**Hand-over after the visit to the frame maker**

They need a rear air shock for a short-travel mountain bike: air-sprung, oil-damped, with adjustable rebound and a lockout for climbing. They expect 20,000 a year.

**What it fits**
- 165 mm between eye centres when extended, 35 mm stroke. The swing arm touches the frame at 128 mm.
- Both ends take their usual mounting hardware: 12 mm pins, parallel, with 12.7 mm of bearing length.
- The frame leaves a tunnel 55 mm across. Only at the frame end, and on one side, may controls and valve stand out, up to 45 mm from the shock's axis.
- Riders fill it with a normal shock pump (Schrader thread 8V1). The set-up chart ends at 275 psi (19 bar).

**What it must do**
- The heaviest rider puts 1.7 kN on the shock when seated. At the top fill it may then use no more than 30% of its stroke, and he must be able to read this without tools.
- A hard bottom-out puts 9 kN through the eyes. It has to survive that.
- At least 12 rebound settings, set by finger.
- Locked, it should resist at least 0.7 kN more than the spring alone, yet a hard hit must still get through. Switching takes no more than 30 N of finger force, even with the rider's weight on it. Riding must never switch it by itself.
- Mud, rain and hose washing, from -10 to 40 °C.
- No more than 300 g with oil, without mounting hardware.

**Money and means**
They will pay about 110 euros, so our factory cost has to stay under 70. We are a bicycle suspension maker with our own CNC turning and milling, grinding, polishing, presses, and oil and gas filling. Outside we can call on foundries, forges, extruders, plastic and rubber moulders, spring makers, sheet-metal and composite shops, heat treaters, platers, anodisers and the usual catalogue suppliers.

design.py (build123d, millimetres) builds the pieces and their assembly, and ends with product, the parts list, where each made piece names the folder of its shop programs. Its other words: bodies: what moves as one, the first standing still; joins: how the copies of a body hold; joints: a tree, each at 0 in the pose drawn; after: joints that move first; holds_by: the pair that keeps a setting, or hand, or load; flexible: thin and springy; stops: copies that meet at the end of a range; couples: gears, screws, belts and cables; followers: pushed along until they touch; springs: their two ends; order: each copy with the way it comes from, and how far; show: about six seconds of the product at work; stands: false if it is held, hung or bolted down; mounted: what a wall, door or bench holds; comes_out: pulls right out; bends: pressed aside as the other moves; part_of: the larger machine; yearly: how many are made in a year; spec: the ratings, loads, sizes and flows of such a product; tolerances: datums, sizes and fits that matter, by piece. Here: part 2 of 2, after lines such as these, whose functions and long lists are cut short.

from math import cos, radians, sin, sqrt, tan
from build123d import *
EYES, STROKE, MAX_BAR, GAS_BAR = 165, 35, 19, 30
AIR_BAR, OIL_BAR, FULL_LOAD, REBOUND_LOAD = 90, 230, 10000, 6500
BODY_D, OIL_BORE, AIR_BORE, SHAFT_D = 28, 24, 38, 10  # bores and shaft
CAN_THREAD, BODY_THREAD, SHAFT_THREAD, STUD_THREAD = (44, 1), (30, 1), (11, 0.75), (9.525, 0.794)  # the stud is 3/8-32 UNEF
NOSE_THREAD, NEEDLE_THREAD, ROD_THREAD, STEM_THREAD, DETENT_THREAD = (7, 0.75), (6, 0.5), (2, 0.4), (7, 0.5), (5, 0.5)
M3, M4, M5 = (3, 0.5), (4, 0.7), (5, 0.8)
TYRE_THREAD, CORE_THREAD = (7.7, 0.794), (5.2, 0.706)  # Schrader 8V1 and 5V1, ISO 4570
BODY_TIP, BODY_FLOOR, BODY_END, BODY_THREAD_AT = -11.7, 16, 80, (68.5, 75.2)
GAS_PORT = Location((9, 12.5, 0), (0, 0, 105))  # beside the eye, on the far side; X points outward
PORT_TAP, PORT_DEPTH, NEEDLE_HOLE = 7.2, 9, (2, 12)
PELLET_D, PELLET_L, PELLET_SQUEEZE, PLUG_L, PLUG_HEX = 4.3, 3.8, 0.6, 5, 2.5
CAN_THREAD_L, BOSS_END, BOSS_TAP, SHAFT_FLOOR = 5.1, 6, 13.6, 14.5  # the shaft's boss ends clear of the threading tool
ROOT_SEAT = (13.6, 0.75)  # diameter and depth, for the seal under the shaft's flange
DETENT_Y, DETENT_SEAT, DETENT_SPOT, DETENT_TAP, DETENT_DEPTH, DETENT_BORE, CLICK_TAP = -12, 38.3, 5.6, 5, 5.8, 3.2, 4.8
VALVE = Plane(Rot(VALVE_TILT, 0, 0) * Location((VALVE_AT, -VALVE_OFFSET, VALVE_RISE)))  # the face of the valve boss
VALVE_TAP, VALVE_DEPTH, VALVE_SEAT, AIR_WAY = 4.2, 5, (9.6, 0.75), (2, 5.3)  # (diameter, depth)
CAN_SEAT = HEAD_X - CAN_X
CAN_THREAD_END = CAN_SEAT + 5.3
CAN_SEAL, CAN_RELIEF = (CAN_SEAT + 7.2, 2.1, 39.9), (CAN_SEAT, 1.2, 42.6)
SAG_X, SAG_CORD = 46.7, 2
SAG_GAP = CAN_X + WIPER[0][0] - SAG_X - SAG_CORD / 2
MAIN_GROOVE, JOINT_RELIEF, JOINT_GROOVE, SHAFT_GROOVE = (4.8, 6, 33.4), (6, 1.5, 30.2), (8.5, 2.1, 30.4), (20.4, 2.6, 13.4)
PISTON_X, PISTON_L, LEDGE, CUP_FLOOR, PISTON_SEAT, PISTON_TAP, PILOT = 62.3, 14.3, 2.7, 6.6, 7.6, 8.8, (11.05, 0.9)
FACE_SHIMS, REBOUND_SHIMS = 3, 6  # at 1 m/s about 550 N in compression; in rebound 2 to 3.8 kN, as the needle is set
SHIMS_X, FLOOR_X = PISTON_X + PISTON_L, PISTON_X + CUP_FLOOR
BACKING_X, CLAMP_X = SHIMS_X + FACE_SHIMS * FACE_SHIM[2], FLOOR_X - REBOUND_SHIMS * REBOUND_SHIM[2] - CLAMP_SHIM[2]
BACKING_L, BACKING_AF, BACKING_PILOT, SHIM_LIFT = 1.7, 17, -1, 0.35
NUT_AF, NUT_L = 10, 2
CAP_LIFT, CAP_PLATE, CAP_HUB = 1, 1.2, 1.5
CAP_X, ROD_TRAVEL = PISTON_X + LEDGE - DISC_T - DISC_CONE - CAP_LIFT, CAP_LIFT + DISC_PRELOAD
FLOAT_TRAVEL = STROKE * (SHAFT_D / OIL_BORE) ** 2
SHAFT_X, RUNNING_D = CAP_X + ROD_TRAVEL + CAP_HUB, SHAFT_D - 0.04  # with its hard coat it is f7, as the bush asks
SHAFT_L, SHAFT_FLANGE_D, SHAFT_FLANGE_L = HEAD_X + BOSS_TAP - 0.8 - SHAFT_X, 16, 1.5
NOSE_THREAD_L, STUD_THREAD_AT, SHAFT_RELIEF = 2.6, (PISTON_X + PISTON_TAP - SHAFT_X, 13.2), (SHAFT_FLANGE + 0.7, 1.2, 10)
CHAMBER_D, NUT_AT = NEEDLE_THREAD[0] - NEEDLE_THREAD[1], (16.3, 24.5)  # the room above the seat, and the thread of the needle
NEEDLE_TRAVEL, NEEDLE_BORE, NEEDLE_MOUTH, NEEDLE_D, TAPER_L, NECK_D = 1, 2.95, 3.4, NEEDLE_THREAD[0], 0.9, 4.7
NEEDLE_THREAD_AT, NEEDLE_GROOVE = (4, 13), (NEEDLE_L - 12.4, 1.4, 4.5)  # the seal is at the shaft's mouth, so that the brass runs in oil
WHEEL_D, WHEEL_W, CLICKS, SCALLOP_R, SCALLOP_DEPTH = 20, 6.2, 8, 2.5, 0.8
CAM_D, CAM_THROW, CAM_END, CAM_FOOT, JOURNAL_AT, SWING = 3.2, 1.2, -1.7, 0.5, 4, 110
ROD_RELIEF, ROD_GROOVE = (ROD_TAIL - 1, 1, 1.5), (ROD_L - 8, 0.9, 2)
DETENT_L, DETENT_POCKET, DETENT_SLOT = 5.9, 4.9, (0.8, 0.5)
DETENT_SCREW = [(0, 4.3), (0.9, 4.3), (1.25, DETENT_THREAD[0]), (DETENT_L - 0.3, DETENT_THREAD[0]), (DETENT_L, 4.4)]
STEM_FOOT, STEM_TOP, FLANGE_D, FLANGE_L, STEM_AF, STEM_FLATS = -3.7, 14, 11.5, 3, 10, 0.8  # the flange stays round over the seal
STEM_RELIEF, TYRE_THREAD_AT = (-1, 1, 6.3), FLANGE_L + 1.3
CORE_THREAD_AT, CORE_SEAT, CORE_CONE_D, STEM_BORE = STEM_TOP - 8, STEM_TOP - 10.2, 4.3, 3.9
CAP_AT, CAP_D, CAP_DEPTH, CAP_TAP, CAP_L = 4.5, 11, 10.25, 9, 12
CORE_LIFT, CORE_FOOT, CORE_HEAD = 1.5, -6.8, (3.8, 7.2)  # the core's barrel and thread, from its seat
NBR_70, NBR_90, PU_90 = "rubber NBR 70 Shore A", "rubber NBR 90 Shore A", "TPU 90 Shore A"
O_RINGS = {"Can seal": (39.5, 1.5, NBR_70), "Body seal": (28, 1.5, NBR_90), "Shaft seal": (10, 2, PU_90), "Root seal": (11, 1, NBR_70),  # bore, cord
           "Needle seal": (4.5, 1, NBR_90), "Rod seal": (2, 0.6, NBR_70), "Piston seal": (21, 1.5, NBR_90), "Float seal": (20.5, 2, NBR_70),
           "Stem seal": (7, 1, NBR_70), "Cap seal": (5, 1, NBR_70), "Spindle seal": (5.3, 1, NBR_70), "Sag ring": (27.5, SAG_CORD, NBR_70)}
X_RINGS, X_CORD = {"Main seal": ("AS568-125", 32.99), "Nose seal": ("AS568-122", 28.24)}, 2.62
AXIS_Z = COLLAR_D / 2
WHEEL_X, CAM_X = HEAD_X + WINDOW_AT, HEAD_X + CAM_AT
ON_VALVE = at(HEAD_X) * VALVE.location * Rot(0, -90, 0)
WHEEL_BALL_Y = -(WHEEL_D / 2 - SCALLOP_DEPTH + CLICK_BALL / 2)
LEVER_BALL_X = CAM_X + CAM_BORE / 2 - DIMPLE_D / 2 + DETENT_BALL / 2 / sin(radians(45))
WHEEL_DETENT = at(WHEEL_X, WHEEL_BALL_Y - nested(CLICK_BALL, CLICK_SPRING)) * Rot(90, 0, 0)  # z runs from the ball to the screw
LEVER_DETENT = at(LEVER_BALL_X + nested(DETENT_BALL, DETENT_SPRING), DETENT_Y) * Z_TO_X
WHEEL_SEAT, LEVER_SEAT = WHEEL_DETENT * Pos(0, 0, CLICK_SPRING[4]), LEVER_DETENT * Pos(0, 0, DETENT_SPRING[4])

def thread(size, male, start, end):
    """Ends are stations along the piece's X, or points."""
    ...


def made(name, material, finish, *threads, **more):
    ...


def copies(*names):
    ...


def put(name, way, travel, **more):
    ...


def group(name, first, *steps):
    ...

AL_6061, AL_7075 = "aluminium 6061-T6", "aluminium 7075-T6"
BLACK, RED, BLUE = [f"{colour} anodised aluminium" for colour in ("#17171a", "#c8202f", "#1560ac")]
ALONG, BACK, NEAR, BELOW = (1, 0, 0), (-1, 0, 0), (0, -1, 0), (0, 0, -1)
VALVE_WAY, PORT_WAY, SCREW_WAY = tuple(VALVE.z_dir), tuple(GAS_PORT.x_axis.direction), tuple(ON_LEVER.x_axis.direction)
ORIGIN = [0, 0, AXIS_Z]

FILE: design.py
VALVE_CORE = "high-pressure Schrader strut core 5V1, 140 bar"

product = {
    "name": "Bicycle rear air shock",
    "yearly": 20000,
    "part_of": "mountain bike",
    "stands": False,
    "mounted": ["Head-1"],  # to the frame; the eye of the body is bolted to the swing arm and moves with it

    "pieces": {
        **made("Head", AL_6061, BLACK, thread(CAN_THREAD, False, 0, CAN_THREAD_L), thread(SHAFT_THREAD, False, BOSS_END + ROOT_SEAT[1], BOSS_TAP),
               thread(DETENT_THREAD, False, (DETENT_SEAT, DETENT_Y, 0), (DETENT_SEAT - DETENT_TAP, DETENT_Y, 0)),
               thread(STEM_THREAD, False, VALVE.origin - VALVE.z_dir * VALVE_SEAT[1], VALVE.origin - VALVE.z_dir * VALVE_TAP)),
        **made("Air can", AL_6061, BLACK, thread(CAN_THREAD, True, CAN_RELIEF[0] + CAN_RELIEF[1], CAN_THREAD_END)),
        **made("Damper body", AL_6061, BLACK, thread(BODY_THREAD, True, *BODY_THREAD_AT),
               thread(M5, False, GAS_PORT.position, (GAS_PORT * Pos(-PORT_TAP, 0, 0)).position)),
        **made("Seal head", AL_6061, "aluminium", thread(BODY_THREAD, False, 0, JOINT_RELIEF[0])),
        **made("Shaft", AL_7075, "#6b6558 anodised aluminium", thread(NOSE_THREAD, True, 0, NOSE_THREAD_L), thread(STUD_THREAD, True, *STUD_THREAD_AT),
               thread(SHAFT_THREAD, True, SHAFT_RELIEF[0] + SHAFT_RELIEF[1], SHAFT_L), thread(NEEDLE_THREAD, False, *NUT_AT)),
        **made("Damper piston", AL_7075, "aluminium", thread(STUD_THREAD, False, PISTON_TAP, PISTON_L - PILOT[1])),
        **made("Floating piston", "acetal (POM)", "white plastic"),
        **made("Rebound needle", "brass C360", "brass", thread(NEEDLE_THREAD, True, *NEEDLE_THREAD_AT)),
        **made("Rebound wheel", AL_6061, RED),
        **made("Lockout rod", "stainless steel 303", "stainless steel", thread(ROD_THREAD, True, 0, ROD_RELIEF[0])),
        **made("Cam spindle", AL_7075, "#6b5c48 anodised aluminium"),
        **made("Lockout lever", AL_6061, BLUE),
        **made("Valve stem", AL_6061, BLACK, thread(STEM_THREAD, True, STEM_FOOT, STEM_RELIEF[0]), thread(TYRE_THREAD, True, TYRE_THREAD_AT, STEM_TOP - 1.5),
               thread(CORE_THREAD, False, CORE_THREAD_AT, STEM_TOP)),
        **made("Valve cap", AL_6061, RED, thread(TYRE_THREAD, False, 0, CAP_TAP)),
        **made("Pellet screw", "stainless steel 303", "stainless steel", thread(M5, True, 0, PLUG_L)),
        **made("Detent screw", "stainless steel 303", "stainless steel", thread(DETENT_THREAD, True, DETENT_SCREW[1][0], DETENT_L)),
        **made("Wiper", "rubber NBR", "black rubber"),
        **made("Top-out ring", "rubber NBR", "black rubber"),
        **made("Bottom-out ring", "rubber NBR", "black rubber"),
        **made("Gas pellet", "rubber NBR", "black rubber"),
        **made("Face shim", "spring steel", "steel", flexible=True),
        **made("Rebound shim", "spring steel", "steel", flexible=True),
        **made("Clamp shim", "spring steel", "steel"),
        **made("Backing plate", "free-cutting steel 11SMnPb30", "steel", thread(STUD_THREAD, False, BACKING_PILOT, BACKING_L)),
        **made("Lockout cap", "stainless steel 303", "stainless steel", thread(ROD_THREAD, False, -CAP_PLATE, CAP_HUB)),
        **made("Guide ring", "PTFE", "white plastic", flexible=True),
        **made("Glide band", "PTFE", "#a8743c plastic", flexible=True),
        **made("Click spring", "stainless steel 304", "stainless steel"),
        **made("Detent spring", "spring steel", "steel"),
        **{name: {"bought": f"ORING {bore}x{cord}", "material": rubber, "finish": "#2a62c9 rubber" if name == "Sag ring" else "black rubber"}
           for name, (bore, cord, rubber) in O_RINGS.items()},
        **{name: {"bought": f"X-ring {size}, {bore} x {X_CORD}", "material": NBR_70, "finish": "black rubber", "grams": 0.7}
           for name, (size, bore) in X_RINGS.items()},
        "Backup ring": {"bought": "scarf-cut PTFE back-up ring ISO 3601-4 for AS568-125", "material": "PTFE", "finish": "white plastic", "grams": 0.8,
                        "flexible": True},
        "Eye bush": {"bought": "fibre-filled polymer plain bearing 12 x 14 x 12.7, 80 MPa", "material": "PPS-GF40", "finish": "#d6d7cb plastic", "grams": 0.8},
        "Shaft bush": {"bought": "PTFE-lined wrapped bush ISO 3547 10 x 12 x 6", "material": "steel", "finish": "steel", "grams": 1.6},
        "Blow-off disc": {"bought": "disc spring DIN 2093 C 20 x 10.2 x 0.5", "material": "spring steel", "finish": "steel", "grams": 0.9, "flexible": True},
        "Snap ring": {"bought": "snap ring for bores SB 20", "material": "spring steel", "finish": "steel", "grams": 0.8, "flexible": True},
        "Shim nut": {"bought": "thin nut M7 x 0.75, 10 across flats, 2 high", "material": "steel", "finish": "zinc steel", "grams": 0.8,
                     "threads": [thread(NOSE_THREAD, False, (0, 0, 0), (0, 0, NUT_L))]},
        "Bleed ball": {"bought": "BALL 2"},
        "Click ball": {"bought": "BALL 3.175", "material": "stainless steel 420"},
        "Detent ball": {"bought": "BALL 3", "material": "stainless steel 420"},
        "Bleed screw": {"bought": "ISO4026 M3x3"},
        "Click screw": {"bought": "ISO4026 M4x4", "finish": "stainless steel"},
        "Lever screw": {"bought": "ISO4026 M3x4", "finish": "black zinc flake"},
        "Stop screw": {"bought": "ISO7380 M3x4", "finish": "black zinc flake"},
        "Valve core": {"bought": VALVE_CORE, "material": "brass", "finish": "nickel", "grams": 0.7, "threads": [thread(CORE_THREAD, True, *CORE_HEAD)]},
        "Core pin": {"bought": VALVE_CORE, "material": "brass", "finish": "brass", "grams": 0.2},
    },
    "bodies": {
        "head": copies("Head", "Air can", "Shaft"),
        "body": copies("Damper body", "Eye bush-1", "Top-out ring", "Seal head", "Main seal", "Backup ring-1", "Backup ring-2", "Body seal",
                       "Shaft seal", "Shaft bush", "Bleed ball", "Bleed screw", "Gas pellet", "Pellet screw"),
        "float": copies("Floating piston", "Float seal"),
        "sag ring": copies("Sag ring"),
        "wheel": copies("Rebound wheel"),
        "needle": copies("Rebound needle", "Needle seal"),
        "wheel ball": copies("Click ball"),
        "lever": copies("Cam spindle", "Spindle seal", "Lockout lever", "Lever screw"),
        "lever ball": copies("Detent ball"),
        "rod": copies("Lockout rod", "Rod seal", "Lockout cap"),
        "cap": copies("Valve cap", "Cap seal"),
        "pin": copies("Core pin"),
    },
    # The bottom-out ring is only stretched on, and thread lock holds shaft, piston, shim nut, lockout cap, valve stem
    # and the stop, click, detent and lever screws
    "joins": [["Eye bush-1", "Damper body-1", "press"], ["Eye bush-2", "Head-1", "press"], ["Shaft bush-1", "Seal head-1", "press"],
              ["Bottom-out ring-1", "Shaft-1", "press"], ["Snap ring-1", "Damper piston-1", "snap"]],
    "joints": [
        # Float and sag ring don't move first: during the stroke the oil pushes the one and the wiper the other
        {"name": "stroke", "type": "slide", "on": "head", "moves": "body", "at": ORIGIN, "axis": ALONG, "range": [0, STROKE],
         "after": {"float": -FLOAT_TRAVEL, "sag": SAG_GAP - STROKE}, "holds_by": "load"},
        # Its range is that of one stroke; hot oil pushes it a little further
        {"name": "float", "type": "slide", "on": "body", "moves": "float", "at": ORIGIN, "axis": ALONG, "range": [-FLOAT_TRAVEL, 0], "holds_by": "load"},
        {"name": "sag", "type": "slide", "on": "body", "moves": "sag ring", "at": ORIGIN, "axis": ALONG, "range": [BODY_TIP - SAG_X, SAG_GAP],
         "comes_out": True, "holds_by": copies("Sag ring", "Damper body")},
        {"name": "rebound", "type": "hinge", "on": "head", "moves": "wheel", "at": ORIGIN, "axis": ALONG, "range": [-360, 360],
         "holds_by": copies("Click ball", "Rebound wheel")},
        {"name": "needle", "type": "slide", "on": "wheel", "moves": "needle", "at": ORIGIN, "axis": ALONG, "range": [-NEEDLE_TRAVEL / 2, NEEDLE_TRAVEL / 2]},
        {"name": "click", "type": "slide", "on": "head", "moves": "wheel ball", "at": [WHEEL_X, WHEEL_BALL_Y, AXIS_Z], "axis": NEAR,
         "range": [0, SCALLOP_DEPTH]},
        {"name": "lockout", "type": "hinge", "on": "head", "moves": "lever", "at": [CAM_X, 0, AXIS_Z], "axis": NEAR, "range": [0, SWING],
         "holds_by": copies("Detent ball", "Cam spindle")},
        {"name": "detent", "type": "slide", "on": "head", "moves": "lever ball", "at": [LEVER_BALL_X, DETENT_Y, AXIS_Z], "axis": ALONG, "range": [0, 0.7]},
        {"name": "rod", "type": "slide", "on": "head", "moves": "rod", "at": ORIGIN, "axis": ALONG, "range": [0, ROD_TRAVEL], "holds_by": "load"},
        {"name": "cap", "type": "screw", "on": "head", "moves": "cap", "at": list(ON_VALVE.position), "axis": VALVE_WAY, "pitch": TYRE_THREAD[1],
         "range": [0, 4320], "comes_out": True},
        {"name": "fill", "type": "slide", "on": "head", "moves": "pin", "at": list(ON_VALVE.position), "axis": VALVE_WAY, "range": [-CORE_LIFT, 0]},
    ],
    "stops": [
        {"joint": "stroke", "at": 0, "between": copies("Top-out ring", "Air can")},
        {"joint": "stroke", "at": STROKE, "between": copies("Seal head", "Bottom-out ring")},
        {"joint": "needle", "at": -NEEDLE_TRAVEL / 2, "between": copies("Rebound needle", "Shaft")},
        {"joint": "needle", "at": NEEDLE_TRAVEL / 2, "between": copies("Rebound needle", "Head")},
        {"joint": "lockout", "at": 0, "between": copies("Cam spindle", "Stop screw")},
        {"joint": "lockout", "at": SWING, "between": copies("Cam spindle", "Stop screw")},
        {"joint": "rod", "at": ROD_TRAVEL, "between": copies("Lockout cap", "Shaft")},
    ],
    "couples": [{"follows": "needle", "drive": "rebound", "ratio": NEEDLE_THREAD[1] / 360, "between": copies("Rebound needle", "Shaft")}],
    "followers": [
        {"joint": "rod", "between": copies("Lockout rod", "Cam spindle"), "toward": 1},  # pushed by the gas through the oil, 20 N, not by a spring
        {"joint": "click", "between": copies("Click ball", "Rebound wheel"), "toward": -1},
        {"joint": "detent", "between": copies("Detent ball", "Cam spindle"), "toward": -1},
    ],
    "bends": [copies("Blow-off disc", "Lockout cap")],
    "springs": [
        {"copy": "Click spring-1", "from": ["wheel ball", list(WHEEL_DETENT.position)], "to": ["head", list(WHEEL_SEAT.position)]},
        {"copy": "Detent spring-1", "from": ["lever ball", list(LEVER_DETENT.position)], "to": ["head", list(LEVER_SEAT.position)]},
    ],
    "order": [
        {"put": ["Head-1"]},
        put("Eye bush-2", BELOW, 15),
        put("Rebound wheel", BELOW, 25),
        group("spindle", "Cam spindle", put("Spindle seal", NEAR, 16)),
        put("@spindle", NEAR, 30),
        put("Stop screw", BELOW, 8),
        *[put(f"{kind} {name}", way, 18) for kind, way in (("Click", NEAR), ("Detent", ALONG)) for name in ("ball", "spring", "screw")],
        group("needle", "Rebound needle", put("Needle seal", ALONG, 14)),
        group("shaft", "Shaft", put("@needle", ALONG, 70), put("Root seal", ALONG, 10)),
        put("@shaft", BACK, 30),
        put("Bottom-out ring", BACK, 75),
        group("seal head", "Seal head", put("Shaft bush", BACK, 22), put("Shaft seal", ALONG, 6), put("Body seal", BACK, 12),
              put("Backup ring-1", BACK, 8), put("Backup ring-2", ALONG, 15), put("Main seal", ALONG, 20)),
        put("@seal head", BACK, 35),
        put("Backing plate", BACK, 20),
        *[put(f"Face shim-{k}", BACK, 20) for k in range(FACE_SHIMS, 0, -1)],
        group("piston", "Damper piston", put("Glide band", BACK, 9), put("Piston seal", ALONG, 6)),
        put("@piston", BACK, 18),
        *[put(f"Rebound shim-{k + 1}", BACK, 10) for k in range(REBOUND_SHIMS)],
        *[put(name, BACK, 10) for name in ("Clamp shim", "Shim nut", "Blow-off disc", "Snap ring")],
        group("rod", "Lockout rod", put("Lockout cap", BACK, 5), put("Rod seal", ALONG, 10)),
        put("@rod", BACK, 95),
        group("float", "Floating piston", put("Float seal", BACK, 8)),
        group("body", "Damper body", put("Eye bush-1", BELOW, 15), put("@float", ALONG, 60), put("Gas pellet", PORT_WAY, 12), put("Pellet screw", PORT_WAY, 8)),
        put("@body", BACK, 25),  # full of 7.5 weight oil; once it is bled, a needle charges GAS_BAR of nitrogen through the pellet
        put("Bleed ball", ALONG, 10),
        put("Bleed screw", ALONG, 8),
        put("Top-out ring", BACK, 85),
        group("can", "Air can", put("Nose seal", BACK, 12), put("Guide ring", BACK, 9), put("Wiper", BACK, 5), put("Can seal", ALONG, 12)),
        put("@can", BACK, 150),
        put("Sag ring", BACK, 62),
        put("Lockout lever", NEAR, 12),
        put("Lever screw", SCREW_WAY, 7),
        put("Stem seal", VALVE_WAY, 5),
        put("Valve stem", VALVE_WAY, 8),
        {"put": copies("Valve core", "Core pin"), "from": VALVE_WAY, "travel": 20},
        group("cap", "Valve cap", put("Cap seal", [-v for v in VALVE_WAY], 12)),
        put("@cap", VALVE_WAY, 12),
    ],
    "tolerances": {"Air can": {"features": [{"at": [CAN_SEAT / 2, 0, AIR_BORE / 2], "size": "H8", "ra": 0.2}]},
                   "Damper body": {"features": [{"at": [BODY_END / 2, 0, BODY_D / 2], "size": "h8", "ra": 0.2},
                                                {"at": [BODY_END / 2, 0, OIL_BORE / 2], "size": "H8", "ra": 0.2}]},
                   "Shaft": {"features": [{"at": [SHAFT_L / 2, 0, RUNNING_D / 2], "size": "h7", "ra": 0.2}]}},
    "spec": {
        "use": "bicycle, outdoor",
        "size": [187, None, None],
        "loads": [{"in": "Air can-1", "bar": AIR_BAR}, {"in": "Damper body-1", "bar": OIL_BAR},
                  {"on": "Damper body-1", "newtons": FULL_LOAD, "way": ALONG, "at": ORIGIN},
                  {"on": "Damper piston-1", "newtons": REBOUND_LOAD, "way": BACK, "at": [SHIMS_X, 0, AXIS_Z + 7]}, {"joint": "lockout", "newtons": 100}],
        # The needle works against the gas; the rod against the oil on the shut cap, at the blow-off pressure
        "work": [{"drive": "rebound", "by": "finger", "out": "needle", "travel": NEEDLE_TRAVEL, "newtons": 70},
                 {"drive": "lockout", "by": "finger", "out": "rod", "travel": ROD_TRAVEL, "newtons": 210}],
        "flows": [{"of": "air", "bar": MAX_BAR, "in": list((ON_VALVE * Pos(STEM_TOP - 1.5, 1.7, 0)).position), "out": [110, 12, AXIS_Z],
                   "open": {"fill": -CORE_LIFT}, "shut": {"fill": 0}, "bore": 0.5},
                  {"of": "oil", "bar": OIL_BAR, "in": [BODY_END - 1, 10.5, AXIS_Z], "out": [50, 0, AXIS_Z],
                   "open": {"rebound": 360, "needle": NEEDLE_TRAVEL / 2}, "shut": {"rebound": -360, "needle": -NEEDLE_TRAVEL / 2}},
                  {"of": "oil", "bar": GAS_BAR, "in": [50, 0, AXIS_Z], "out": [CLAMP_X, 8, AXIS_Z],
                   "open": {"lockout": 0, "rod": 0}, "shut": {"lockout": SWING, "rod": ROD_TRAVEL}}],
    },
    "show": [
        {"move": {"sag": SAG_GAP}, "seconds": 0.5},
        {"move": {"stroke": STROKE, "float": -FLOAT_TRAVEL, "sag": SAG_GAP - STROKE}, "seconds": 1.2},
        {"move": {"stroke": 0, "float": 0}, "seconds": 1.3},
        {"move": {"rebound": -180, "sag": 0}, "seconds": 1.2},
        {"move": {"lockout": SWING}, "seconds": 0.9},
        {"move": {"lockout": 0}, "seconds": 0.9},
    ],
}
